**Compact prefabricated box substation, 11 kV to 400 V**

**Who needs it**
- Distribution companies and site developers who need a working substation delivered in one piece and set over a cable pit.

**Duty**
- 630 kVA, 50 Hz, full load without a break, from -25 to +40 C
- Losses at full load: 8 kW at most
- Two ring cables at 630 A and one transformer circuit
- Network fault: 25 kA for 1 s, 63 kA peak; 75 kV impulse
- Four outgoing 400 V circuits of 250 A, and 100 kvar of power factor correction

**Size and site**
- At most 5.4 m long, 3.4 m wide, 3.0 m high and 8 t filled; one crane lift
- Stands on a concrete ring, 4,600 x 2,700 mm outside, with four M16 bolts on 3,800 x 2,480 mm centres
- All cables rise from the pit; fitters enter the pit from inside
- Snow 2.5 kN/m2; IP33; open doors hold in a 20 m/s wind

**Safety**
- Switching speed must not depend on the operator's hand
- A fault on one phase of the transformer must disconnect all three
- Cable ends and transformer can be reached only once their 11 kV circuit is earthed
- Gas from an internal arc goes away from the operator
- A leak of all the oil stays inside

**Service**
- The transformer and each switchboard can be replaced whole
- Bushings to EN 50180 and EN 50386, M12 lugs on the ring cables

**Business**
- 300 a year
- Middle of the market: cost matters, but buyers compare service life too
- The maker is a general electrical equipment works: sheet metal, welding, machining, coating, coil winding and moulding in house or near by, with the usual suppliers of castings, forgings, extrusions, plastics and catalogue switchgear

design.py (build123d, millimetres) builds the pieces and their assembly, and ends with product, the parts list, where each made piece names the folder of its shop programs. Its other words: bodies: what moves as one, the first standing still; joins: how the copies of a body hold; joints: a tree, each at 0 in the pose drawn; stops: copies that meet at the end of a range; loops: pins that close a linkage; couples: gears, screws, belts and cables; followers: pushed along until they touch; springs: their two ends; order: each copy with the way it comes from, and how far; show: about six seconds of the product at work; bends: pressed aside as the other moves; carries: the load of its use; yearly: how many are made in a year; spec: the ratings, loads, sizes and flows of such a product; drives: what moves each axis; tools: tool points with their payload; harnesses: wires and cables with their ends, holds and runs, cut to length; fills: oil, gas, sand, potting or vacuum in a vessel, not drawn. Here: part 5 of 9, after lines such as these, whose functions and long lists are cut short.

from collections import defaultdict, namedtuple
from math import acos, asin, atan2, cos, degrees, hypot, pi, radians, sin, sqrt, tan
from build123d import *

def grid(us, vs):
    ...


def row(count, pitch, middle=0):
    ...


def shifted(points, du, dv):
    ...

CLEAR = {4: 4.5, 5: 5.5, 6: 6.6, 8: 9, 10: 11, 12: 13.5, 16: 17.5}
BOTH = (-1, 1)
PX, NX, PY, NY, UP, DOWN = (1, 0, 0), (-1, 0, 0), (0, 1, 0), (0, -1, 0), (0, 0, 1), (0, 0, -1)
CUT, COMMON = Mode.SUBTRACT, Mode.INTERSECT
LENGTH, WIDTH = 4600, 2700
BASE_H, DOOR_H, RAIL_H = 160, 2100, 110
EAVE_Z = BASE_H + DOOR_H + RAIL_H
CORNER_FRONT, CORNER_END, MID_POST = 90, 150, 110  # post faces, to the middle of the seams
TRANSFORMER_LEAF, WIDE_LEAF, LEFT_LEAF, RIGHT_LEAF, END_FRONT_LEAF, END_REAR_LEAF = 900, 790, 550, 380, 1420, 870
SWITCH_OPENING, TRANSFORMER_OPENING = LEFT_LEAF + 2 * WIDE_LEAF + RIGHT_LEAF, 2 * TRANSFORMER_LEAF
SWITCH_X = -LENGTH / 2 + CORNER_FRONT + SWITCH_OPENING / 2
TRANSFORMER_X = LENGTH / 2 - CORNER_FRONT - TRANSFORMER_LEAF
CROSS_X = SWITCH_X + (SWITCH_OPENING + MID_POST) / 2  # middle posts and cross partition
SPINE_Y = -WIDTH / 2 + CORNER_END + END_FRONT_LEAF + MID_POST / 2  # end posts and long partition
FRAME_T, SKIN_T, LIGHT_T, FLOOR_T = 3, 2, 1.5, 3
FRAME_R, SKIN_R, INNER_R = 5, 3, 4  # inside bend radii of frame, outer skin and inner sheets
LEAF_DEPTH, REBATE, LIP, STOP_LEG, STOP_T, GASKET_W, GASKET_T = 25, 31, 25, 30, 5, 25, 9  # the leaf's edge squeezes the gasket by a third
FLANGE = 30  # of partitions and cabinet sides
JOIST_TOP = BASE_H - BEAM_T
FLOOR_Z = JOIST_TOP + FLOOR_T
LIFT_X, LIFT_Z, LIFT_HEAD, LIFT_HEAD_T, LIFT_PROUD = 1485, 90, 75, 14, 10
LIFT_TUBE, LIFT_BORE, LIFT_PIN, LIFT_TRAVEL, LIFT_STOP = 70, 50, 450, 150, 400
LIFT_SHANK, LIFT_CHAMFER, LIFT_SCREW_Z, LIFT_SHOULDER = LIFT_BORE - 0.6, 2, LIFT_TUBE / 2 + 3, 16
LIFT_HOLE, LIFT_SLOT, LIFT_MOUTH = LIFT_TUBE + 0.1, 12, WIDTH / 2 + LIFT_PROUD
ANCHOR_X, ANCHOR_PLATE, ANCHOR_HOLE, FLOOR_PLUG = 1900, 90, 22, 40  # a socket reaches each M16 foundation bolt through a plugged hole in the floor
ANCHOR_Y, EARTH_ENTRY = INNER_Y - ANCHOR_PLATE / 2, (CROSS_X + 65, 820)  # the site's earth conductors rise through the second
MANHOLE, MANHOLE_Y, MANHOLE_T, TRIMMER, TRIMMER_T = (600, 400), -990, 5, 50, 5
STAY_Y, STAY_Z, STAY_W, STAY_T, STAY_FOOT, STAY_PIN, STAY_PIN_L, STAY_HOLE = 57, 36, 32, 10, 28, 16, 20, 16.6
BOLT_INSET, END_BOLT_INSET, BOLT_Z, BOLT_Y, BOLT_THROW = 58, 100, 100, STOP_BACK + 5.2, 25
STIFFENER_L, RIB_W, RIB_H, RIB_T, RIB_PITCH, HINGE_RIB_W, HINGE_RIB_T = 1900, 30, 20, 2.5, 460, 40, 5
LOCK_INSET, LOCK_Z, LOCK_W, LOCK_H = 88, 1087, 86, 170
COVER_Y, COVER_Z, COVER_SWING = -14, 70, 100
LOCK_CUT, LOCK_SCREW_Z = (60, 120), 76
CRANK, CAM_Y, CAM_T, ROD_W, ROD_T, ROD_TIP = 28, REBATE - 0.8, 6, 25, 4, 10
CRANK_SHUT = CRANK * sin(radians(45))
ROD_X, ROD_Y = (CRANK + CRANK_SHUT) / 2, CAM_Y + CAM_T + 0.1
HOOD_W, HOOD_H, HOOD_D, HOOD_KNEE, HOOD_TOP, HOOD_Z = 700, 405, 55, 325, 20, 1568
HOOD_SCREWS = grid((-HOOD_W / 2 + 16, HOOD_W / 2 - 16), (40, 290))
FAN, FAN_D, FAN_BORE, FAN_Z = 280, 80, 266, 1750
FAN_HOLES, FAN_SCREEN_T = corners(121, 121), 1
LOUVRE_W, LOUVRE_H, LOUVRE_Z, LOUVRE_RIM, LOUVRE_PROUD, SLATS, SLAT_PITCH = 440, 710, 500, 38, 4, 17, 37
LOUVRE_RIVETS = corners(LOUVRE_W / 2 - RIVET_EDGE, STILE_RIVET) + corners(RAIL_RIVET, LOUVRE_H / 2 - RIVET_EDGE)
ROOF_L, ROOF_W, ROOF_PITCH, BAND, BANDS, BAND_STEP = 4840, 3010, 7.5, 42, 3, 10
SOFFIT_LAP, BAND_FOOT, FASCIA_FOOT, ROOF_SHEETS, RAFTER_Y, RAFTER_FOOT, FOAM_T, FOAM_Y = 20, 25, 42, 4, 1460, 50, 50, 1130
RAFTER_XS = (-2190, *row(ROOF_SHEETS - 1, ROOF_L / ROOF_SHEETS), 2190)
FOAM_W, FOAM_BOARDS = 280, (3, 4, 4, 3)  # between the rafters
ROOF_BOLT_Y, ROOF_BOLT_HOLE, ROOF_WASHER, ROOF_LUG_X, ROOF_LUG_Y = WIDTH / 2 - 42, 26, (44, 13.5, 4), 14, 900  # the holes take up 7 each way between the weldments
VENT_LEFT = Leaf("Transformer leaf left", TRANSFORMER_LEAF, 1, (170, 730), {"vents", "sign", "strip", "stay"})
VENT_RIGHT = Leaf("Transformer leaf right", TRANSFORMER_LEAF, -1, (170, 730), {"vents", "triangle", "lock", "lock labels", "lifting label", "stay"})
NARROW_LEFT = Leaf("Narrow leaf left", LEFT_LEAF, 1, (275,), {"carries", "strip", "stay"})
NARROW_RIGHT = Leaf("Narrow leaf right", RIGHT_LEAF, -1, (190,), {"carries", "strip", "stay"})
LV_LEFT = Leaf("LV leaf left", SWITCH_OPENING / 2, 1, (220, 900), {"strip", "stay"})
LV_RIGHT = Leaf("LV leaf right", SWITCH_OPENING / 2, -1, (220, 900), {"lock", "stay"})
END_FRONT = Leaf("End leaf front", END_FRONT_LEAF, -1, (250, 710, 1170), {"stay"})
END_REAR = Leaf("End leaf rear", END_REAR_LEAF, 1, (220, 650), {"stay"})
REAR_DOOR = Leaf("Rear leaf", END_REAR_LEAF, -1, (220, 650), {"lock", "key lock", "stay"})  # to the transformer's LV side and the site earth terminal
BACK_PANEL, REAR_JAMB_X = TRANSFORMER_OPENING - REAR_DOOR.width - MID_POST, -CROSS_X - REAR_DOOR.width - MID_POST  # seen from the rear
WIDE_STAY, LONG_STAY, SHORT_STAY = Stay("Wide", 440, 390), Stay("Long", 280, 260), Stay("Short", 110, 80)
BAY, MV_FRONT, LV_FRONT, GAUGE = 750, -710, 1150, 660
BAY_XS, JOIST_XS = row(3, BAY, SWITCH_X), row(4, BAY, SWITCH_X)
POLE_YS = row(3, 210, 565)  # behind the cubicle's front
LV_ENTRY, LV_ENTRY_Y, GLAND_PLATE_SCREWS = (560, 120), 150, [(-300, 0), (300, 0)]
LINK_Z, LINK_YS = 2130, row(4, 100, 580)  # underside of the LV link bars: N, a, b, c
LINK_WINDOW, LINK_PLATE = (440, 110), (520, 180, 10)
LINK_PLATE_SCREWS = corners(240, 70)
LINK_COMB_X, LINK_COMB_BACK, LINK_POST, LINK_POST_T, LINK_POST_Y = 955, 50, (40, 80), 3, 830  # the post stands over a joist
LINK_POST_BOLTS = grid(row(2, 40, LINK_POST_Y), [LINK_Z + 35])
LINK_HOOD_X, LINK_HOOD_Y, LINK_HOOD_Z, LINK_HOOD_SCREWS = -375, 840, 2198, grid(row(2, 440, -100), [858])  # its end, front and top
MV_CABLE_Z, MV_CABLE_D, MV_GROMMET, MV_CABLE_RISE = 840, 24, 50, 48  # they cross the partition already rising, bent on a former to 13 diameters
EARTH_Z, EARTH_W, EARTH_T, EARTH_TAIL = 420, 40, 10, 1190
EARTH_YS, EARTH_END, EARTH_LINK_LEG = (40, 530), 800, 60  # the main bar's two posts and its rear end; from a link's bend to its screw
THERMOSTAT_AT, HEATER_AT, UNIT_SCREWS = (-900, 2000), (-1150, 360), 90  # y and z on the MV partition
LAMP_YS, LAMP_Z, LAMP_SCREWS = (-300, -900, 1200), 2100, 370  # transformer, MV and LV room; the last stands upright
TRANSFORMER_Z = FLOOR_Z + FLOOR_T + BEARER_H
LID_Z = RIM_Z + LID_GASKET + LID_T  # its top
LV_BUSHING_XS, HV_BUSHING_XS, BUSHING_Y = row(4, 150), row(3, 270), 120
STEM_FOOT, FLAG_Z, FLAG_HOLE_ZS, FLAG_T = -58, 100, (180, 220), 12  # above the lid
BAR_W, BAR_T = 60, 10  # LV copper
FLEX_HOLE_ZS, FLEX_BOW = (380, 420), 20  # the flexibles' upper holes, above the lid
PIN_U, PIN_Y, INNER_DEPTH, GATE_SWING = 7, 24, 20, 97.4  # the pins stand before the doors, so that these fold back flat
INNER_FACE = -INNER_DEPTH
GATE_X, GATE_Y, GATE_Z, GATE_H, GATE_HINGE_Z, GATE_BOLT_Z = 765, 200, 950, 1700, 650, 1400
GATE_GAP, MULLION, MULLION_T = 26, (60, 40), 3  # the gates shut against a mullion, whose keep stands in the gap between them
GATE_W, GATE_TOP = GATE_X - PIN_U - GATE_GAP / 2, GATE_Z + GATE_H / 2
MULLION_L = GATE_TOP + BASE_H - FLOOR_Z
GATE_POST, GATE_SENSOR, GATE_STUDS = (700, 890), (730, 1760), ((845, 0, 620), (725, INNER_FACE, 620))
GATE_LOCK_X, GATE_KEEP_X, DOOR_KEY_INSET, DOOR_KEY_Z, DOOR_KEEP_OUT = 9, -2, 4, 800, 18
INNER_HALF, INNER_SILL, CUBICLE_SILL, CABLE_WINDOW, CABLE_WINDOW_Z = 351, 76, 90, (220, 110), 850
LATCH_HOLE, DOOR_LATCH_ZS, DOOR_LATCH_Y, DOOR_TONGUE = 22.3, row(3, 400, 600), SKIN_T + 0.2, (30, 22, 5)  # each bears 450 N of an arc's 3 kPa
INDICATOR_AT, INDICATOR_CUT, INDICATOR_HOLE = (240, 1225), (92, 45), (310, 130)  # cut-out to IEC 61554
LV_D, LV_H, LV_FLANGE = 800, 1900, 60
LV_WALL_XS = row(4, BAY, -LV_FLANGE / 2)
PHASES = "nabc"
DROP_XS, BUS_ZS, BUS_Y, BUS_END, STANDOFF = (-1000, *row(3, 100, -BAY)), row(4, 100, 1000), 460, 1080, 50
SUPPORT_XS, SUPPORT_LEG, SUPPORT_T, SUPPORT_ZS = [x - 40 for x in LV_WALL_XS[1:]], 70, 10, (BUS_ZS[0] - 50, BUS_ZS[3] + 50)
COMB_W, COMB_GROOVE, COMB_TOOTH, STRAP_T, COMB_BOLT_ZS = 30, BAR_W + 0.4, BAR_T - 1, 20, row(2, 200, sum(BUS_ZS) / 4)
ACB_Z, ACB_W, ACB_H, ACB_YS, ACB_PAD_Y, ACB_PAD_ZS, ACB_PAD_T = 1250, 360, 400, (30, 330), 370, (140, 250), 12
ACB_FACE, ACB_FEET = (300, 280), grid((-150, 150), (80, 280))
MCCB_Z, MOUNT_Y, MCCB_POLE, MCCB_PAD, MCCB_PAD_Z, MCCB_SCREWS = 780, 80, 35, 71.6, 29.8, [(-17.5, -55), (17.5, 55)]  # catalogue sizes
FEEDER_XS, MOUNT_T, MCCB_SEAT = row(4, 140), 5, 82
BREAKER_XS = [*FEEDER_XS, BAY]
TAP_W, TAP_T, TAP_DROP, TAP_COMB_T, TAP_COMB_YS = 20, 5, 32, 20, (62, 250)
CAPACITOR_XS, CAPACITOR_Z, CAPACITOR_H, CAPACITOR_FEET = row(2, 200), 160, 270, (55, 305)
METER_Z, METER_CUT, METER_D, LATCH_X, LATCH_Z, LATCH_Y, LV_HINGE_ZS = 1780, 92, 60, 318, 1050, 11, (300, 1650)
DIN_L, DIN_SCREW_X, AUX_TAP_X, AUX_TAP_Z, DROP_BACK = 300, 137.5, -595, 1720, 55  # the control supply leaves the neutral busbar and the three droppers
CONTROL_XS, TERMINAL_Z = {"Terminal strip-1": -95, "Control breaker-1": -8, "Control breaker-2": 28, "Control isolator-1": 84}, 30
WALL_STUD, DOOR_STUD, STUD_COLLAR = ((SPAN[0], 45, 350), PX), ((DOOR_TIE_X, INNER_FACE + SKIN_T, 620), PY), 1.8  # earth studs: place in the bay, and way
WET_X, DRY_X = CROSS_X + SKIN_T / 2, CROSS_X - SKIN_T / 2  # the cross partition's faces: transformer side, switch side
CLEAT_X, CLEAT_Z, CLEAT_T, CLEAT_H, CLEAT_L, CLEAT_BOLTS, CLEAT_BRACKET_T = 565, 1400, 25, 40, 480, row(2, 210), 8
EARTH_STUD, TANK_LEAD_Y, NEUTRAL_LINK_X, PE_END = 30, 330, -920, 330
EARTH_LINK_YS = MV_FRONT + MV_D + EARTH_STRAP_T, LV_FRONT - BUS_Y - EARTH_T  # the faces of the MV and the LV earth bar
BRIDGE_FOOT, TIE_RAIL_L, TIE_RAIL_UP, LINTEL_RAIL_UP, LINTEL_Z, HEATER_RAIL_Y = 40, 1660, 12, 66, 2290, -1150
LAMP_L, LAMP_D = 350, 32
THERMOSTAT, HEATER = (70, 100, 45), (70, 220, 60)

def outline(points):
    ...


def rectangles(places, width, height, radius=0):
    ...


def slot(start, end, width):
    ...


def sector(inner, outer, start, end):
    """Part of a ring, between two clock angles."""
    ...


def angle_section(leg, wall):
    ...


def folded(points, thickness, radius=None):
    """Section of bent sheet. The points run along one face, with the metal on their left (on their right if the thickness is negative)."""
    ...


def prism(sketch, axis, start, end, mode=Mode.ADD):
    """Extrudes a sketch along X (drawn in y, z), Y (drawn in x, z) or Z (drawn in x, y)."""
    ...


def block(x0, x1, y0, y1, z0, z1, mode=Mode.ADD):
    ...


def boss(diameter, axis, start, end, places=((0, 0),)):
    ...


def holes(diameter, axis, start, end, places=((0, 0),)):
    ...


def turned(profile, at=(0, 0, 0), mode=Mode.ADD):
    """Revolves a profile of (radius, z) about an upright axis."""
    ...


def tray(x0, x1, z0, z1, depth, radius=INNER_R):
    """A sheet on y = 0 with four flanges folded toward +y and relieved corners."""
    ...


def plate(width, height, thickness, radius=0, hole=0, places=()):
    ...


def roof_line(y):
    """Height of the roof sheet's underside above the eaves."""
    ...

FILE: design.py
def board_door(cutouts):
    with BuildPart() as part:
        tray(-INNER_HALF, INNER_HALF, INNER_SILL + 4, LV_H - 4, INNER_DEPTH)
        holes(LATCH_HOLE, "Y", 0, SKIN_T, [(LATCH_X, LATCH_Z)])
        for places, width, height in cutouts:
            prism(rectangles(places, width, height), "Y", 0, SKIN_T, CUT)
    return part.part


def make_incomer_door():
    return board_door([([(0, ACB_Z + ACB_H / 2)], ACB_FACE[0] + 8, ACB_FACE[1] + 8), ([(0, METER_Z)], METER_CUT, METER_CUT)])  # meter cut-out to IEC 61554


def make_feeder_door():
    return board_door([(grid(FEEDER_XS, [MCCB_Z]), 50, 60)])


def make_capacitor_door():
    return board_door([([(0, MCCB_Z)], 50, 60), ([(0, METER_Z)], METER_CUT, METER_CUT), (grid(row(3, 150), row(8, 16, 300) + row(8, 16, 1550)), 130, 6)])


def make_board_sill():
    return plate(-2 * LV_WALL_XS[0] - 8, INNER_SILL, SKIN_T)


def make_latch_housing():
    with BuildPart() as part:
        turned([(5.05, -18), (11, -18), (11, 0), (14, 0), (13, 5), (9, 5), (9, -6), (5.05, -6)])
        prism(sector(4, 9, 75, 195), "Z", -18, -14, CUT)
    return part.part


def make_latch_tongue(grip=LATCH_Y, tongue=(30, 18, 4)):
    """Spindle with a square for the cabinet key, and its tongue."""
    depth, (reach, width, thickness) = INNER_FACE - grip, tongue
    with BuildPart() as part:
        boss(10, "Z", depth, -6)
        block(-3.5, 3.5, -3.5, 3.5, -6, 4)
        boss(18, "Z", depth, -18.05)
        prism(sector(4, 8.8, 75, 105), "Z", -18.1, -14.2)
        prism(slot((0, 0), (reach, 0), width), "Z", depth - thickness, depth)
    return part.part


def instrument_case(width, height):
    """For a cut-out of this size; two sprung arms catch behind the sheet."""
    side = width / 2 - 0.5
    prism(rectangles([(0, 0)], width + 4, height + 4), "Z", 0, 12)
    prism(rectangles([(0, 0)], width - 1, height - 1), "Z", -METER_D, 0)
    for s in BOTH:
        block(s * (side - 3.5), s * side, -8, 8, -32, 0, CUT)
        prism(outline([(s * (side + u), z) for u, z in ((-1.5, -32), (0, -32), (0, -12), (1.2, -SKIN_T - 1), (1.2, -SKIN_T), (-1.5, -SKIN_T))]), "Y", -7, 7)


def make_panel_meter():
    with BuildPart() as part:
        instrument_case(METER_CUT, METER_CUT)
        prism(rectangles([(0, 8)], 76, 60), "Z", 11.5, 12, CUT)
    return part.part


def make_voltage_indicator():
    with BuildPart() as part:
        instrument_case(*INDICATOR_CUT)
        boss(9, "Z", 12, 14, grid(row(3, 26), [9]))  # a lamp for each phase
        holes(4, "Z", 2, 12, grid(row(3, 26), [-10]))  # test sockets
    return part.part


def make_frame_breaker():
    with BuildPart() as part:
        block(-ACB_W / 2, ACB_W / 2, *ACB_YS, 0, ACB_H)
        prism(rectangles([(0, ACB_H / 2)], *ACB_FACE, 8), "Y", -14, ACB_YS[0])
        prism(rectangles([(-90, 210)], 70, 190), "Y", -14, -11, CUT)  # trip unit
        prism(rectangles([(110, 210)], 24, 200, 6), "Y", -19, -14)  # charging lever
        boss(28, "Y", -18, -14, [(-10, 250), (45, 250)])
        prism(rectangles(grid(row(3, 100), row(6, 24, 220)), 70, 12), "Z", ACB_H - 10, ACB_H, CUT)  # arc chutes
        holes(8, "Z", 0, 16, ACB_FEET)
    return part.part


def make_frame_breaker_pads():
    with BuildPart() as part:
        prism(rectangles(grid(row(3, 100), [z + ACB_PAD_T / 2 for z in ACB_PAD_ZS]), BAR_W, ACB_PAD_T), "Y", ACB_YS[1], ACB_PAD_Y + BAR_W / 2)
        holes(CLEAR[16], "Z", 0, ACB_H, grid(row(3, 100), [ACB_PAD_Y]))
    return part.part


def make_feeder_breaker():
    poles = row(3, MCCB_POLE)
    with BuildPart() as part:
        block(-52.5, 52.5, -80.5, 80.5, 0, 86)
        prism(rectangles(grid(poles, (-80.5, 80.5)), 24.5, 40), "Z", MCCB_PAD_Z - 4, 86, CUT)
        holes(5.4, "Z", 0, 86, MCCB_SCREWS)
        holes(9.5, "Z", MCCB_SEAT, 86, MCCB_SCREWS)
        holes(9, "Z", MCCB_PAD_Z - 18, MCCB_PAD_Z - 4, grid(poles, (-MCCB_PAD, MCCB_PAD)))
        prism(rectangles([(0, 0)], 17.5, 16.1), "Z", 86, 108)
    return part.part


def make_feeder_breaker_pads():
    pads = grid(row(3, MCCB_POLE), (-MCCB_PAD, MCCB_PAD))
    with BuildPart() as part:
        prism(rectangles(pads, 23, 17.6), "Z", MCCB_PAD_Z - 4, MCCB_PAD_Z)
        holes(8, "Z", 0, MCCB_PAD_Z, pads)
    return part.part


def make_current_transformer():
    with BuildPart() as part:
        prism(rectangles([(0, 8)], 95, 109), "Z", 0, 30)
        prism(rectangles([(0, 0)], BAR_W + 0.5, BAR_T), "Z", 0, 30, CUT)
        holes(48.4, "Z", 0, 30)
    return part.part


def make_capacitor_module():
    with BuildPart() as part:
        prism(rectangles([(0, 180)], 130, 220, 10), "Z", 0, CAPACITOR_H - 70)
        block(-55, 55, 80, 250, 0, CAPACITOR_H)  # thyristor switch and terminals
        block(-30, 30, CAPACITOR_FEET[0] - 12, CAPACITOR_FEET[1] + 12, 0, 3)
        holes(CLEAR[5], "Z", 0, 3, grid([0], CAPACITOR_FEET))
    return part.part


def make_din_rail():
    """EN 60715, 35 x 7.5."""
    with BuildPart() as part:
        prism(outline([(s * y, z) for s in BOTH for y, z in ((13.5, 0), (13.5, 6.5), (17.5, 6.5), (17.5, 7.5), (12.5, 7.5), (12.5, 1))[::s]]), "X", -DIN_L / 2, DIN_L / 2)
        prism(rectangles(grid(row(12, 25), [0]), 15, 5.3, 2.6), "Z", 0, 1, CUT)
    return part.part


def make_rail_device(poles, pitch, height, depth):
    width = poles * pitch
    with BuildPart() as part:
        prism(rectangles([(0, 0)], width, height), "Z", 0, 49.5)
        prism(rectangles([(0, 0)], width, 45), "Z", 0, depth + 5.5)
        prism(rectangles([(0, 0)], width, 32), "Z", 0, 5.5, CUT)
        prism(rectangles([(0, 0)], width, 35.2), "Z", 4.3, 5.5, CUT)
        prism(rectangles(grid(row(poles, pitch), row(2, height)), pitch / 2, 16), "Z", TERMINAL_Z - 4, TERMINAL_Z + 4, CUT)
    return part.part


def make_gland_plate():
    return plate(LV_ENTRY[0] + 70, LV_ENTRY[1] + 50, FLOOR_T, 5, CLEAR[5], GLAND_PLATE_SCREWS)  # drilled on site for the feeder cables


# ---------------------------------------------------------------- LV bars
def make_busbar_support():
    with BuildPart() as part:
        prism(Rot(0, 0, 90) * angle_section(SUPPORT_LEG, SUPPORT_T), "Z", *SUPPORT_ZS)
        holes(10, "Y", 0, SUPPORT_T, grid([SUPPORT_XS[0] - LV_WALL_XS[1]], COMB_BOLT_ZS))
    return part.part


def make_busbar_comb():
    """The bars stand proud of its teeth, so that the strap presses them."""
    with BuildPart() as part:
        block(-COMB_W / 2, COMB_W / 2, -COMB_TOOTH, STANDOFF, *SUPPORT_ZS)
        prism(rectangles(grid([0], BUS_ZS), COMB_W, COMB_GROOVE), "Y", -COMB_TOOTH, 0, CUT)
        holes(CLEAR[10], "Y", -COMB_TOOTH, STANDOFF, grid([0], COMB_BOLT_ZS))
    return part.part


def make_busbar_strap():
    with BuildPart() as part:
        block(-COMB_W / 2, COMB_W / 2, -STRAP_T, 0, *SUPPORT_ZS)
        holes(CLEAR[10], "Y", -STRAP_T, 0, grid([0], COMB_BOLT_ZS))
    return part.part


def busbar(k):
    with BuildPart() as part:
        block(DROP_XS[k] - BAR_W / 2, BUS_END, 0, BAR_T, -BAR_W / 2, BAR_W / 2)
        holes(CLEAR[16], "Y", 0, BAR_T, [(DROP_XS[k], 0)])
        holes(8, "Y", 0, BAR_T, [(x + (k - 2) * MCCB_POLE, 0) for x in BREAKER_XS])
        if PHASES[k] == "n":
            holes(12, "Y", 0, BAR_T, [(NEUTRAL_LINK_X, 0)])
            holes(8, "Y", 0, BAR_T, [(AUX_TAP_X, 0)])
    return part.part


def tap_bar(k):
    """From the face of its busbar forward, and down on to the breaker's pad at z = 0."""
    rise = BUS_ZS[k] - MCCB_Z - MCCB_PAD
    with BuildPart() as part:
        prism(folded([(MOUNT_Y - MCCB_PAD_Z, -8.5), (MOUNT_Y - MCCB_PAD_Z, rise - TAP_DROP), (BUS_Y, rise - TAP_DROP), (BUS_Y, rise + 15)], TAP_T), "X", -TAP_W / 2, TAP_W / 2)
        holes(CLEAR[8], "Y", 0, BUS_Y, [(0, 0), (0, rise)])
    return part.part


def down_bar(k):
    """From the frame breaker's lower pad to its busbar."""
    top = ACB_Z + ACB_PAD_ZS[0]
    with BuildPart() as part:
        prism(folded([(BUS_Y, BUS_ZS[k] - BAR_W / 2), (BUS_Y, top), (ACB_PAD_Y - BAR_W / 2, top)], BAR_T, 12), "X", -BAR_W / 2, BAR_W / 2)
        holes(CLEAR[16], "Z", top - BAR_T, top, [(0, ACB_PAD_Y)])
        holes(CLEAR[16], "Y", BUS_Y - BAR_T, BUS_Y, [(0, BUS_ZS[k])])
    return part.part


def dropper(k):
    """From under its link bar to the frame breaker's upper pad; the neutral goes straight to its busbar."""
    y, top, pad, rear = LV_FRONT - LINK_YS[k], LINK_Z - FLOOR_Z, ACB_Z + ACB_PAD_ZS[1] + ACB_PAD_T, BUS_Y + 2 * BAR_T
    foot = [(ACB_PAD_Y - BAR_W / 2, pad), (y + DROP_BACK, pad)] if k else [(rear, BUS_ZS[0] - BAR_W / 2), (rear, BUS_ZS[0] + 44), (y + DROP_BACK, BUS_ZS[0] + 44)]
    with BuildPart() as part:
        prism(folded([*foot, (y + DROP_BACK, top), (y - BAR_W / 2, top)], BAR_T, 12), "X", -BAR_W / 2, BAR_W / 2)
        holes(CLEAR[16], "Z", top - BAR_T, top, [(0, y)])
        holes(CLEAR[16], "Z", pad, pad + BAR_T, [(0, ACB_PAD_Y)]) if k else holes(CLEAR[16], "Y", BUS_Y, rear, [(0, BUS_ZS[0])])
        if k:
            holes(8, "Y", y + DROP_BACK - BAR_T, y + DROP_BACK, [(0, AUX_TAP_Z)])
    return part.part


def link_bar(k):
    """It is tapped for the comb, from which it hangs."""
    start, end = SWITCH_X - DROP_XS[k], TRANSFORMER_X + LV_BUSHING_XS[k]
    with BuildPart() as part:
        add(plate(end - start + BAR_W, BAR_W, BAR_T, 0, CLEAR[16], grid(row(2, end - start), [0])))
        holes(8, "Z", 0, BAR_T, [(LINK_COMB_X - (start + end) / 2, 0)])
    return part.part


def make_flexible_link():
    """Copper foils, press-welded into a pad at each end; its bow takes up what the weldments stray and the bars grow."""
    low, high, middle = FLAG_HOLE_ZS[1] + 28, FLEX_HOLE_ZS[0] - 28, (FLAG_HOLE_ZS[1] + FLEX_HOLE_ZS[0]) / 2
    with BuildPart() as part:
        prism(folded([(0, FLEX_HOLE_ZS[1] + 20), (0, high), (FLEX_BOW, middle), (0, low), (0, FLAG_HOLE_ZS[0] - 20)], BAR_T, 20), "X", -BAR_W / 2, BAR_W / 2)
        holes(CLEAR[12], "Y", 0, BAR_T, grid([0], FLAG_HOLE_ZS + FLEX_HOLE_ZS))
    return part.part


def riser(k):
    """From the flexible link up and back to its link bar; the lower end has the holes of DIN 43673."""
    face, top = BUSHING_Y + FLAG_T / 2 - BAR_T, LINK_Z - TRANSFORMER_Z - LID_Z
    with BuildPart() as part:
        prism(folded([(LINK_YS[k] + BAR_W / 2, top), (face, top), (face, FLEX_HOLE_ZS[0] - 20)], BAR_T, 12), "X", -BAR_W / 2, BAR_W / 2)
        holes(CLEAR[16], "Z", top - BAR_T, top, [(0, LINK_YS[k])])
        holes(CLEAR[12], "Y", face, face + BAR_T, grid([0], FLEX_HOLE_ZS))
    return part.part


def make_busbar_n():
    return busbar(0)


def make_busbar_a():
    return busbar(1)


def make_busbar_b():
    return busbar(2)


def make_busbar_c():
    return busbar(3)


def make_tap_bar_a():
    return tap_bar(1)


def make_tap_bar_b():
    return tap_bar(2)


def make_tap_bar_c():
    return tap_bar(3)


def make_down_bar_a():
    return down_bar(1)


def make_down_bar_b():
    return down_bar(2)


def make_down_bar_c():
    return down_bar(3)


def make_dropper_n():
    return dropper(0)


def make_dropper_a():
    return dropper(1)


def make_dropper_b():
    return dropper(2)


def make_dropper_c():
    return dropper(3)


def make_link_bar_n():
    return link_bar(0)


def make_link_bar_a():
    return link_bar(1)


def make_link_bar_b():
    return link_bar(2)


def make_link_bar_c():
    return link_bar(3)


def make_riser_n():
    return riser(0)


def make_riser_a():
    return riser(1)


def make_riser_b():
    return riser(2)


def make_riser_c():
    return riser(3)


def make_link_plate():
    with BuildPart() as part:
        add(plate(*LINK_PLATE, 8, CLEAR[5], LINK_PLATE_SCREWS))
        prism(rectangles([(y - sum(LINK_YS) / 4, 0) for y in LINK_YS], BAR_W + 8, BAR_T + 8, 3), "Z", 0, LINK_PLATE[2], CUT)
    return part.part


def make_link_comb():
    """It carries the four bars from the post, and holds them apart in a short circuit, so that the bushings bear neither."""
    bars = grid([0], LINK_YS)
    with BuildPart() as part:
        block(-COMB_W / 2, COMB_W / 2, LINK_YS[0] - 50, LINK_POST_Y + LINK_POST[1] / 2, -BAR_T, LINK_COMB_BACK)
        prism(rectangles(bars, COMB_W, COMB_GROOVE), "Z", -BAR_T, 0, CUT)
        holes(CLEAR[8], "Z", 0, LINK_COMB_BACK, bars)
        holes(CLEAR[10], "X", -COMB_W, COMB_W, shifted(LINK_POST_BOLTS, 0, -LINK_Z - BAR_T))
    return part.part


def make_link_post():
    width, depth = LINK_POST
    with BuildPart() as part:
        prism(rectangles([(0, LINK_POST_Y)], width, depth, 2 * LINK_POST_T), "Z", FLOOR_Z, LINK_Z + BAR_T + LINK_COMB_BACK)
        prism(rectangles([(0, LINK_POST_Y)], width - 2 * LINK_POST_T, depth - 2 * LINK_POST_T, LINK_POST_T), "Z", FLOOR_Z, EAVE_Z, CUT)
        holes(CLEAR[12], "X", -width, width, LINK_POST_BOLTS)
    return part.part


def make_link_hood():
    """It covers the bars from the board's top to the partition."""
    deck, rear, bend = FLOOR_Z + LV_H, LV_FRONT - LV_D - SKIN_T, SKIN_T + INNER_R
    with BuildPart() as part:
        prism(folded([(LINK_HOOD_Y + FLANGE, deck + SKIN_T), (LINK_HOOD_Y, deck + SKIN_T), (LINK_HOOD_Y, LINK_HOOD_Z), (rear, LINK_HOOD_Z), (rear, deck - FLANGE)], SKIN_T, INNER_R), "X", LINK_HOOD_X + bend, DRY_X - 1)
        prism(folded([(LINK_HOOD_X + FLANGE, LINK_HOOD_Z), (LINK_HOOD_X, LINK_HOOD_Z), (LINK_HOOD_X, deck)], SKIN_T, INNER_R), "Y", rear + bend, LINK_HOOD_Y - bend)
        holes(CLEAR[5], "Z", deck, deck + SKIN_T, LINK_HOOD_SCREWS)
    return part.part


def make_tap_comb():
    """It ties a breaker's three tap bars together, so that their short-circuit forces cancel."""
    notches = [((k - 2) * MCCB_POLE, BUS_ZS[k] - TAP_DROP + TAP_T / 2) for k in (1, 2, 3)]
    with BuildPart() as part:
        prism(slot(*shifted(notches[::2], -TAP_W / 2, 0), 2.5 * TAP_W), "Y", 0, TAP_COMB_T)
        prism(rectangles(shifted(notches, TAP_W / 2, 0), 2 * TAP_W + TAP_T, TAP_T + 0.2, TAP_T / 2), "Y", 0, TAP_COMB_T, CUT)
    return part.part


# ---------------------------------------------------------------- Earthing, cable ways and auxiliaries
def make_board_earth_bar():
    """Inside the board, under the neutral, with an M10 terminal for each outgoing cable."""
    with BuildPart() as part:
        block(-EARTH_TAIL - 20, PE_END, 0, EARTH_T, -EARTH_W / 2, EARTH_W / 2)
        holes(12, "Y", 0, EARTH_T, grid((-EARTH_TAIL, NEUTRAL_LINK_X), [0]))
        holes(10, "Y", 0, EARTH_T, grid(FEEDER_XS, [0]))
        holes(CLEAR[8], "Y", 0, EARTH_T, grid(SUPPORT_XS[:2], [0]))
    return part.part


def make_earth_bar_cleat():
    with BuildPart() as part:
        prism(Rot(0, 0, 90) * angle_section(SUPPORT_LEG, SUPPORT_T), "Z", -EARTH_W / 2, EARTH_W / 2)
        holes(8, "Y", 0, SUPPORT_T, [(SUPPORT_XS[0] - LV_WALL_XS[1], 0)])
    return part.part


def make_neutral_link():
    span = BUS_ZS[0] + FLOOR_Z - EARTH_Z
    return plate(EARTH_W, span + EARTH_W, EARTH_T, 0, CLEAR[12], grid([0], row(2, span)))


def make_earth_link():
    """From a cabinet's earth bar, at the origin, through the partition to the back of the main bar."""
    reach = WET_X + EARTH_STUD - SWITCH_X - EARTH_TAIL
    with BuildPart() as part:
        prism(folded([(-20, 0), (reach, 0), (reach, -EARTH_LINK_LEG - 20)], -EARTH_T, 12), "Z", -EARTH_W / 2, EARTH_W / 2)
        holes(CLEAR[16], "Y", -EARTH_T, 0)
        holes(12, "X", reach - EARTH_T, reach, [(-EARTH_LINK_LEG, 0)])
    return part.part


def make_earth_stud():
    with BuildPart() as part:
        boss(6, "Z", 0, 12)
        boss(18, "Z", 0, STUD_COLLAR)  # the lug's seat
    return part.part


def make_main_earth_bar():
    """Its rear end, with the holes of DIN 43673, stands over an entry in the floor and takes the site's earth conductor."""
    with BuildPart() as part:
        block(EARTH_YS[0] - 20, EARTH_END, -EARTH_W / 2, EARTH_W / 2, 0, EARTH_T)
        holes(CLEAR[12], "Z", 0, EARTH_T, grid([*EARTH_YS, *[y - EARTH_LINK_LEG for y in EARTH_LINK_YS], EARTH_END - 60, EARTH_END - 20], [0]))
        holes(12, "Z", 0, EARTH_T, [(TANK_LEAD_Y, 0)])
    return part.part


def bridge(length, height, width, thickness, foot=BRIDGE_FOOT, radius=None):
    """A strap along x on two feet; its top lies on y = height."""
    half = length / 2
    prism(folded([(-half - foot, 0), (-half, 0), (-half, height - thickness), (half, height - thickness), (half, 0), (half + foot, 0)], thickness, radius), "Z", -width / 2, width / 2)


def make_cleat_bracket():
    height = CLEAT_X - CLEAT_T - WET_X
    with BuildPart() as part:
        bridge(CLEAT_L + 20, height, 50, CLEAT_BRACKET_T, 56, 12)
        holes(8, "Y", 0, height, grid(CLEAT_BOLTS, [0]))
    return part.part


def cleat(thickness, cable, inset):
    """Three seats, whose middles lie so far behind its face."""
    block(-CLEAT_L / 2, CLEAT_L / 2, 0, thickness, -CLEAT_H / 2, CLEAT_H / 2)
    for y in POLE_YS:
        prism(slot((y - POLE_YS[1], inset), (y - POLE_YS[1], -cable), cable), "Z", -CLEAT_H / 2, CLEAT_H / 2, CUT)


def make_cable_cleat():
    with BuildPart() as part:
        cleat(CLEAT_T, MV_CABLE_D, 0)
        holes(CLEAR[8], "Y", 0, CLEAT_T, grid(CLEAT_BOLTS, [0]))
    return part.part


def make_tie_rail():
    with BuildPart() as part:
        bridge(TIE_RAIL_L, TIE_RAIL_UP, 20, SKIN_T)
    return part.part


def make_tie_bridge():
    with BuildPart() as part:
        bridge(40, TIE_RAIL_UP, 20, SKIN_T)
    return part.part


def make_lintel_tie_rail():
    with BuildPart() as part:
        bridge(TIE_RAIL_L, LINTEL_RAIL_UP, 20, FRAME_T)
    return part.part


def make_lamp():
    with BuildPart() as part:
        boss(LAMP_D, "X", -LAMP_L / 2, LAMP_L / 2, [(0, LAMP_D / 2 + 4)])
        prism(rectangles(grid(row(2, LAMP_L - 50), [0]), 50, LAMP_D + 2), "Z", 0, LAMP_D / 2 + 4)
        prism(slot(*grid(row(2, LAMP_SCREWS), [0]), 20), "Z", 0, 3)
        holes(CLEAR[5], "Z", 0, 3, grid(row(2, LAMP_SCREWS), [0]))
    return part.part


def wall_unit(width, height, depth):
    prism(rectangles([(0, 0)], width, height, 4), "Z", 0, depth)
    prism(rectangles([(0, 0)], UNIT_SCREWS + 16, 30, 4), "Z", 0, 3)
    holes(CLEAR[5], "Z", 0, 3, grid(row(2, UNIT_SCREWS), [0]))


def make_thermostat():
    with BuildPart() as part:
        wall_unit(*THERMOSTAT)
        boss(24, "Y", -THERMOSTAT[1] / 2 - 40, 0, [(0, 25)])  # sensing coil
    return part.part


def make_heater():
    with BuildPart() as part:
        wall_unit(*HEATER)
        prism(rectangles(grid(row(6, 10), [0]), 6, HEATER[1]), "Z", 30, HEATER[2], CUT)
    return part.part


# ---------------------------------------------------------------- Places, joins and order
PLACES, BODIES = defaultdict(list), defaultdict(list, station=[])
JOINS, JOINTS, STOPS, LOOPS, COUPLES, FOLLOWERS, SPRINGS, BENDS, DRIVES, HARNESSES = ([] for _ in range(10))


def facing(point, way, across=None):
    """The place of a piece whose z points this way and whose x lies across."""
    return Plane(origin=point, z_dir=way, x_dir=across or (PY if way[0] else PX)).location


def back(way):
    return tuple(-v for v in way)


def last(piece):
    return f"{piece}-{len(PLACES[piece])}"


def copies(piece, shape):
    return [place * shape for place in PLACES[piece]]


def cable(kind, start, end, cores, **more):
    return {"kind": kind, "from": start, "to": end, "cores": [[net, str(a), str(b), colour, amps] for net, a, b, colour, amps in cores], **more}


def harness(name, ends, runs, holds=None, after=None, **conductors):
    HARNESSES.append({"name": name, "after": after, "ends": ends, "holds": holds or {}, "runs": runs, **conductors})


class Unit:
    """A sub-assembly in a frame of its own, with the steps that build it."""

    def __init__(self, name, at=Location(), body="station", steps=None):
        self.name, self.at, self.body, self.steps = name, at, body, [] if steps is None else steps

    def within(self, place):
        """The same sub-assembly, seen from another frame."""
        return Unit(self.name, self.at * place, self.body, self.steps)

    def aside(self, name, place=Location(), body=None):
        """A sub-assembly that is built first and then mounted."""
        return Unit(name, self.at * place, body or self.body)

    def point(self, x, y, z):
        return [round(v, 3) for v in (self.at * Pos(x, y, z)).position]

    def way(self, way):
        return [round(v, 5) for v in (self.at * Pos(way)).position - self.at.position]

    def step(self, names, way=UP, travel=100):
        """way: a direction, a list of straight moves, or how it is made in place."""
        if isinstance(way, str):
            self.steps.append({"put": names, "in_place": way})
        elif isinstance(way, list):
            self.steps.append({"put": names, "path": [self.way(move) for move in way]})
        else:
            self.steps.append({"put": names, "from": self.way(way), "travel": travel})

    def add(self, piece, place=Location(), body=None, **joins):
        """Places a copy and joins it: weld="Post-1"."""
        PLACES[piece].append(self.at * place)
        name = f"{piece}-{len(PLACES[piece])}"
        BODIES[body or self.body].append(name)
        for kind, others in joins.items():
            JOINS.extend([name, other, kind] for other in ([others] if isinstance(others, str) else others))
        return name

    def put(self, piece, place=Location(), way=UP, travel=100, body=None, **joins):
        """Places a copy, or a list of them, in one step."""
        names = [self.add(piece, each, body, **joins) for each in (place if isinstance(place, list) else [place])]
        self.step(list(names), way, travel)
        return names if isinstance(place, list) else names[0]

    def screws(self, piece, points, way, travel=30, **more):
        return self.put(piece, [facing(p, way) for p in points], way, travel, **more)

    def bolts(self, bolt, nut, points, way, grip, travel=55, clear=28, leave=None, enter=None):
        """Bolts from this way, with nuts behind the grip. The nuts start clear of the tips; they come from the side if leave says so, the bolts if enter does."""
        names = self.put(bolt, [facing(p, way) for p in points], [tuple(travel * v for v in way), enter] if enter else way, travel)
        self.put(nut, [facing(Vector(p) - Vector(way) * grip, back(way)) for p in points], [tuple(-clear * v for v in way), *[leave] * bool(leave)])
        return names

    def mount(self, unit, way=UP, travel=100):
        self.steps.append({"group": unit.name, "steps": unit.steps})
        self.step(["@" + unit.name], way, travel)

    def joint(self, name, kind, at, axis, span=None, on=None, stops=(), **more):
        """A joint that moves the body of the same name; stops: the two copies that meet at each end."""
        JOINTS.append({"name": name, "type": kind, "on": on or self.body, "moves": name, "at": self.point(*at), "axis": self.way(axis), **({"range": list(span)} if span else {}), **more})
        STOPS.extend({"joint": name, "at": end, "between": list(pair)} for end, pair in zip(span or (), stops) if pair)

    def end(self, on, by, at, out, row=None, **more):
        return {"on": on, "by": by, "at": self.point(*at), "out": self.way(out), **({"row": self.way(row)} if row else {}), **more}

    def lug(self, piece, thread, at, way, out, path=None):
        """Puts a terminal's screw or nut, and gives the ring lug under it."""
        return self.end(self.put(piece, facing(at, way), path or way, 80), f"ring M{thread}", at, out, way)

    def hold(self, at, along, **by):
        return {**by, "at": self.point(*at), "along": self.way(along)}


FRONT, REAR = Pos(0, -WIDTH / 2, BASE_H), Pos(0, WIDTH / 2, BASE_H) * Rot(0, 0, 180)  # walls: x to the right seen from outside, y inward, z from the sill
RIGHT, LEFT = Pos(LENGTH / 2, 0, BASE_H) * Rot(0, 0, 90), Pos(-LENGTH / 2, 0, BASE_H) * Rot(0, 0, -90)
OVER = Rot(0, 180, 0)  # turns a door fitting to the other hand


def build_base(station):
    down = Pos(0, 0, -BASE_H)
    front = station.put("Base beam long", FRONT * down)
    joists = station.put("Cubicle joist", [Pos(x, 0, JOIST_TOP) for x in JOIST_XS], PY, weld=front)
    joists += station.put("Cubicle joist", [Pos(x, 0, JOIST_TOP) for x in (CROSS_X, *row(2, GAUGE, TRANSFORMER_X))], PY, weld=front)
    rear = station.put("Base beam long", REAR * down, PY, weld=joists)
    for wall in (RIGHT, LEFT):
        station.within(wall).put("Base beam end", down, NY, weld=[front, rear])
    for x, end in ((-LIFT_X, "left"), (LIFT_X, "right")):
        tube = station.put("Lifting tube", Pos(x, 0, LIFT_Z), NY, WIDTH + 50, weld=[front, rear])
        for turn, side in ((0, "front"), (180, "rear")):
            mouth, name = station.within(Pos(x, 0, LIFT_Z) * Rot(0, 0, turn) * Pos(0, -LIFT_MOUTH, 0)), f"{side} {end} lifting pin"
            pin = mouth.put("Lifting pin", Location(), NY, LIFT_PIN + 20, name)
            screw = mouth.put("Lifting pin screw", Pos(0, LIFT_STOP, LIFT_SCREW_Z), UP, 50, name)
            mouth.joint(name, "slide", (0, 0, 0), NY, (0, LIFT_TRAVEL), stops=[(pin, tube), (screw, tube)])
    for s, beam in zip(BOTH, (front, rear)):
        station.put("Anchor plate", [Pos(x, s * ANCHOR_Y, 0) for x in (-ANCHOR_X, ANCHOR_X)], UP, 200, weld=beam)
    trimmers = station.put("Manhole trimmer", [Pos(SWITCH_X, MANHOLE_Y, JOIST_TOP) * Rot(0, 0, turn) * Pos(0, MANHOLE[1] / 2 + TRIMMER_T, 0) for turn in (0, 180)], weld=joists[1:3])
    station.put("MV floor", Pos(0, 0, JOIST_TOP), weld=[front, *joists[:5], *trimmers])
    station.put("LV floor", Pos(0, 0, JOIST_TOP), weld=[rear, *joists[:5]])
    for s, beam, piece in zip(BOTH, (front, rear), ("Transformer floor", "Relief floor")):
        station.put(piece, Pos(0, 0, JOIST_TOP + FLOOR_T / 2) * Rot(90 - s * 90, 0, 0), weld=[beam, *joists[4:]])


def build_frame(station):
    mv = station.put("MV partition", Pos(CROSS_X, SPINE_Y, 0) * Rot(0, 0, -90), weld="Transformer floor-1")
    lv = station.put("LV partition", Pos(CROSS_X, SPINE_Y, 0) * Rot(0, 0, 90), weld=["Relief floor-1", mv])
    spine = station.put("Long partition", Pos(CROSS_X - SKIN_T / 2, SPINE_Y, 0) * Rot(0, 0, 180), weld=["LV floor-1", mv])
    posts = []
    for wall, beam, corner, x, sheet in ((FRONT, "Base beam long-1", "Corner post left", CROSS_X, mv), (REAR, "Base beam long-2", "Corner post plain", -CROSS_X, lv)):
        side = station.within(wall)
        posts.append([side.put(corner, Pos(-LENGTH / 2, 0, 0), weld=beam), side.put("Corner post right", Pos(LENGTH / 2, 0, 0), weld=beam),
                      side.put("Middle post", Pos(x, 0, 0), NY, weld=[beam, sheet])])
    posts[1].append(station.within(REAR).put("Wall post", Pos(REAR_JAMB_X, 0, 0), weld="Base beam long-2"))
    station.within(REAR).put("Door keep", facing((REAR_JAMB_X + MID_POST / 2 - DOOR_KEEP_OUT, 0, DOOR_KEY_Z), PX, UP), NY, weld=posts[1][3])
    right = station.within(RIGHT).put("Middle post", Pos(SPINE_Y, 0, 0), weld="Base beam end-1")
    left = station.within(LEFT).put("Wall post", Pos(-SPINE_Y, 0, 0), NY, weld=["Base beam end-2", spine])
    ends = [station.within(wall).put("Top rail end", Pos(0, 0, DOOR_H), NY, weld=under) for wall, under in ((RIGHT, [right, posts[0][1], posts[1][0]]), (LEFT, [left, posts[0][0], posts[1][1]]))]
    for wall, under in zip((FRONT, REAR), posts):
        station.within(wall).put("Top rail long", Pos(0, 0, DOOR_H), NY, weld=under + ends)
    for piece, wall, x, ribs, frame, jambs in (
            ("Wall panel front", LEFT, (MID_POST + END_FRONT_LEAF) / 2 - SPINE_Y, 2, ["Base beam end-2", ends[1]], (left, posts[0][0])),
            ("Wall panel rear", LEFT, -(MID_POST + END_REAR_LEAF) / 2 - SPINE_Y, 1, ["Base beam end-2", ends[1]], (posts[1][1], left)),
            ("Wall panel back", REAR, REAR_JAMB_X - (MID_POST + BACK_PANEL) / 2, 1, ["Base beam long-2", "Top rail long-2"], (posts[1][0], posts[1][3]))):
        panel = station.aside(piece.lower(), wall * Pos(x, 0, 0))
        sheet = panel.put(piece, weld=frame, glue=jambs)  # the upright seams are filled with polyurethane sealant
        panel.put("Stiffener", [Pos(u, SKIN_T, DOOR_H / 2) for u in row(ribs, RIB_PITCH)], PY, weld=sheet)
        station.within(wall).mount(panel, NY)
    for opening in OPENINGS:
        frame = station.within(opening.at)
        opening.stops.append(frame.put(f"{opening.kind} door stop", Pos(0, REBATE, 0), NY, weld=opening.beam))
        opening.stops.append(frame.put(f"{opening.kind} door stop", Pos(0, REBATE, DOOR_H) * OVER, NY, weld=opening.rail))
        frame.put("Stay pillar", [Pos(leaf.hand * (stay_of(leaf).pivot - opening.width / 2), STAY_Y, STAY_Z) for leaf in opening.leaves], weld=opening.stops[0])
    gateway = station.within(GATEWAY)
    for s, side, jamb in zip(BOTH, ("left", "right"), posts[0][:0:-1]):
        post = gateway.put(f"Gate post {side}", way=PY, weld=["Transformer floor-1", jamb])
        gateway.screws("Earth stud", [gate_studs(s)[0][0]], NY, weld=post)
    mullion = gateway.put("Gate frame tube", Pos(0, MULLION[1] / 2, FLOOR_Z - BASE_H), PY, weld="Transformer floor-1")
    gateway.put("Gate frame tube", facing((GATE_POST[1] + FRAME_T - MULLION_L, MULLION[0] / 2, GATE_TOP + MULLION[1] / 2), PX, PY), PY, weld=[mullion, "Gate post left-1", "Gate post right-1"])
    gateway.put("Gate keep", facing((GATE_KEEP_X, 0, GATE_BOLT_Z), PX, UP), NY, weld=mullion)


def stay_of(leaf):
    return SHORT_STAY if "carries" in leaf.has else WIDE_STAY if leaf.width > TRANSFORMER_LEAF else LONG_STAY


def gate_studs(side):
    """The earth studs on the post and on the gate: place and way."""
    return [((side * x, y, z), NY) for x, y, z in GATE_STUDS]


GATEWAY = FRONT * Pos(TRANSFORMER_X, GATE_Y, 0)
Opening = namedtuple("Opening", "name kind at width leaves beam rail stops")
OPENINGS = [
    Opening("transformer", "Transformer", FRONT * Pos(TRANSFORMER_X, 0, 0), TRANSFORMER_OPENING, (VENT_LEFT, VENT_RIGHT), "Base beam long-1", "Top rail long-1", []),
    Opening("MV", "Switch", FRONT * Pos(SWITCH_X, 0, 0), SWITCH_OPENING, (NARROW_LEFT, NARROW_RIGHT), "Base beam long-1", "Top rail long-1", []),
    Opening("LV", "Switch", REAR * Pos(-SWITCH_X, 0, 0), SWITCH_OPENING, (LV_LEFT, LV_RIGHT), "Base beam long-2", "Top rail long-2", []),
    Opening("end front", "End front", RIGHT * Pos(SPINE_Y - (MID_POST + END_FRONT_LEAF) / 2, 0, 0), END_FRONT_LEAF, (END_FRONT,), "Base beam end-1", "Top rail end-1", []),
    Opening("end rear", "End rear", RIGHT * Pos(SPINE_Y + (MID_POST + END_REAR_LEAF) / 2, 0, 0), END_REAR_LEAF, (END_REAR,), "Base beam end-1", "Top rail end-1", []),
    Opening("rear", "End rear", REAR * Pos(REAR_JAMB_X + (MID_POST + REAR_DOOR.width) / 2, 0, 0), REAR_DOOR.width, (REAR_DOOR,), "Base beam long-2", "Top rail long-2", []),
]

def build_roof(station):
    roof = station.aside("roof", Pos(0, 0, EAVE_Z))
    right = roof.put("Ceiling")
    left = roof.put("Ceiling", Rot(0, 0, 180))
    eaves = [roof.within(Rot(0, 0, turn)).put("Eave soffit", Pos(0, -ROOF_W / 2, 0), NY) for turn in (0, 180)]
    rafters = [roof.put("Rafter", Pos(x, 0, 0), weld=eaves + [left] * (x <= 0) + [right] * (x >= 0)) for x in RAFTER_XS]
    for x, rafter in zip(RAFTER_XS[::2], rafters[::2]):
        roof.put("Roof weld nut", [Pos(x, s * ROOF_BOLT_Y, LIGHT_T + SKIN_T) for s in BOTH], PX, weld=rafter)
    gables = [roof.within(Rot(0, 0, turn)).put("Verge soffit", Pos(0, -ROOF_L / 2, 0), NY, 200, weld=[*eaves, ceiling]) for turn, ceiling in ((-90, left), (90, right))]
    for k, (side, end) in enumerate((("Eave band", "Verge band"), ("Eave fascia", "Gable")), 1):
        eaves = [roof.within(Rot(0, 0, turn)).put(side, Pos(0, -ROOF_W / 2, k * BAND), weld=under) for turn, under in zip((0, 180), eaves)]
        gables = [roof.within(Rot(0, 0, turn)).put(end, Pos(0, -ROOF_L / 2, k * BAND), weld=[*eaves, under]) for turn, under in zip((-90, 90), gables)]
    for boards, start, end in zip(FOAM_BOARDS, RAFTER_XS, RAFTER_XS[1:]):
        for x in row(boards, FOAM_W, (start + end) / 2):
            roof.put("Roof foam", Pos(x, 0, LIGHT_T), UP, 350, glue=left if x < 0 else right)
    sheets = [roof.put("Roof sheet", Pos(x, 0, 0), UP, 250, weld=eaves + rafters[k:k + 2] + gables[:1] * (k == 0) + gables[1:] * (k == ROOF_SHEETS - 1))
              for k, x in enumerate(row(ROOF_SHEETS, ROOF_L / ROOF_SHEETS))]
    for k in (1, 3):  # beside the seams, over the webs of two rafters
        roof.put("Lifting lug", [Pos(RAFTER_XS[k] - ROOF_LUG_X, s * ROOF_LUG_Y, roof_line(ROOF_LUG_Y)) * Rot(-s * ROOF_PITCH, 0, 90) * Pos(0, 0, SKIN_T) for s in BOTH], weld=sheets[k - 1])
    station.mount(roof)
    for x, s in grid(RAFTER_XS[::2], BOTH):
        door, way, mouth = ("transformer right door", NY, (TRANSFORMER_X + 480, -WIDTH / 2)) if x > CROSS_X else \
            ("LV right door", PY, (SWITCH_X - 480, WIDTH / 2)) if s > 0 else ("MV right wide door", NY, (SWITCH_X + 480, -WIDTH / 2))
        y = s * (ROOF_BOLT_Y - 90)
        legs = [(mouth[0] - x, 0, 0), (0, mouth[1] - y, 0)]
        for piece, z in (("Roof washer", EAVE_Z - FRAME_T), ("Lap screw M12", EAVE_Z - FRAME_T - ROOF_WASHER[2])):
            station.put(piece, facing((x, s * ROOF_BOLT_Y, z), DOWN), [(0, 0, -40), (0, -s * 90, 0), (0, 0, -210), *legs])
            station.steps[-1]["aside"] = {copy: list((Vector(way) + Vector(way).cross(Vector(DOWN))) * 1300) for copy in BODIES[door]}


def fit_vents(door, leaf):
    middle = door.within(Pos(leaf.hand * leaf.width / 2, 0, 0))
    louvre = middle.aside(f"{door.name} louvre", Pos(0, 0, LOUVRE_Z))
    stiles = louvre.put("Louvre stile", [Rot(0, turn, 0) * Pos(0, 0, -LOUVRE_W / 2) for turn in (90, 270)])
    louvre.put("Louvre slat", [Pos(0, 0, z) for z in row(SLATS, SLAT_PITCH)], PY, weld=stiles)  # TIG tacks at the back
    for turn in (0, 180):
        louvre.within(Rot(0, turn, 0)).put("Louvre rail", Pos(0, 0, -LOUVRE_H / 2), DOWN, weld=stiles)
    middle.mount(louvre, NY)
    middle.put("Dust screen", Pos(0, SKIN_T, LOUVRE_Z), PY)
    middle.screws("Louvre rivet", [(x, -LOUVRE_PROUD, LOUVRE_Z + z) for x, z in LOUVRE_RIVETS], NY)
    name, seat = door.name.replace("door", "fan"), facing((0, SKIN_T, FAN_Z), PY)
    fan = [middle.add("Fan frame", seat), middle.add("Fan impeller", seat, name)]
    middle.step(fan, PY)
    middle.joint(name, "hinge", (0, FAN_D / 2, FAN_Z), PY)
    DRIVES.append({"joint": name, "by": fan, "rated": 0.3, "peak": 0.45, "speed": 15000, "brake": False})
    middle.put("Fan screen", facing((0, 0, FAN_Z), NY), NY)
    middle.screws("Serrated screw M5x12", [(x, -FAN_SCREEN_T, FAN_Z + z) for x, z in FAN_HOLES], NY)
    middle.put("Fan hood", Pos(0, 0, HOOD_Z), NY)
    middle.screws("Tapping screw", [(x, SKIN_T, HOOD_Z + z) for x, z in HOOD_SCREWS], PY)


def fit_lock(door, leaf, room):
    """A quarter turn swings the tongue clear and draws both rods."""
    lock = door.within(Pos(leaf.hand * (leaf.width - LOCK_INSET), 0, LOCK_Z))
    handle, cover = f"{room} lock handle", f"{room} lock cover"
    case, flap = lock.add("Lock case"), lock.add("Lock cover", body=cover)
    lock.step([case, flap, lock.add("Lock handle", body=handle)], NY)
    lock.screws("Lock screw", [(0, SKIN_T, s * LOCK_SCREW_Z) for s in BOTH], PY, 100)
    lock.put("Rod cam" if "key lock" in leaf.has else "Lock cam", Pos(0, CAM_Y, 0), PY, 60, handle)
    lock.screws("Cam screw", [(0, CAM_Y + CAM_T, 0)], PY, 65, body=handle)
    lock.joint(cover, "hinge", (0, COVER_Y, COVER_Z), NX, (0, COVER_SWING), stops=[(flap, case)], holds_by="hand")
    for s, end in ((1, "upper"), (-1, "lower")):
        name = f"{room} {end} lock rod"
        rod = lock.put(f"Lock rod {end}", Pos(-s * ROD_X, ROD_Y, s * CRANK_SHUT) * Rot(0, 90 - s * 90, 0), [(0, 0, -s * 930), (0, 70, 0)], body=name)
        pin, = lock.screws("Crank pin", [(-s * CRANK_SHUT, CAM_Y + CAM_T + 5, s * CRANK_SHUT)], PY, 60, body=handle)
        lock.joint(name, "slide", (-s * ROD_X, ROD_Y + ROD_T / 2, s * 200), (0, 0, -s))
        LOOPS.append({"type": "slot", "between": [name, handle], "at": lock.point(-s * CRANK_SHUT, ROD_Y + ROD_T / 2, s * CRANK_SHUT), "axis": lock.way(PY), "along": lock.way(PX)})
    lock.joint(handle, "hinge", (0, 24, 0), NY, (0, 90), stops=[(pin, rod)] * 2, after={cover: COVER_SWING})
    return {handle: 90}


def fit_bolts(door, leaf):
    """They are set on the hung leaf, so that they shoot close behind the stops."""
    moves, inset = {}, BOLT_INSET if "strip" in leaf.has else END_BOLT_INSET
    for end, z, flip in (("lower", BOLT_Z, Location()), ("upper", DOOR_H - BOLT_Z, OVER)):
        seat, bolt = door.within(Pos(leaf.hand * (leaf.width - inset), 0, z) * flip), f"{door.name} {end} bolt"
        pair = [seat.add("Door bolt case", weld=last(leaf.piece)), seat.add("Door bolt", body=bolt)]
        door.step(pair, [(0, 0, 200 if end == "lower" else -200), (-leaf.hand * 65, 0, 0), (0, 70, 0)])
        seat.joint(bolt, "slide", (0, BOLT_Y, 0), UP, (0, BOLT_THROW), stops=[pair, pair], holds_by=pair)
        moves[bolt] = BOLT_THROW
    return moves
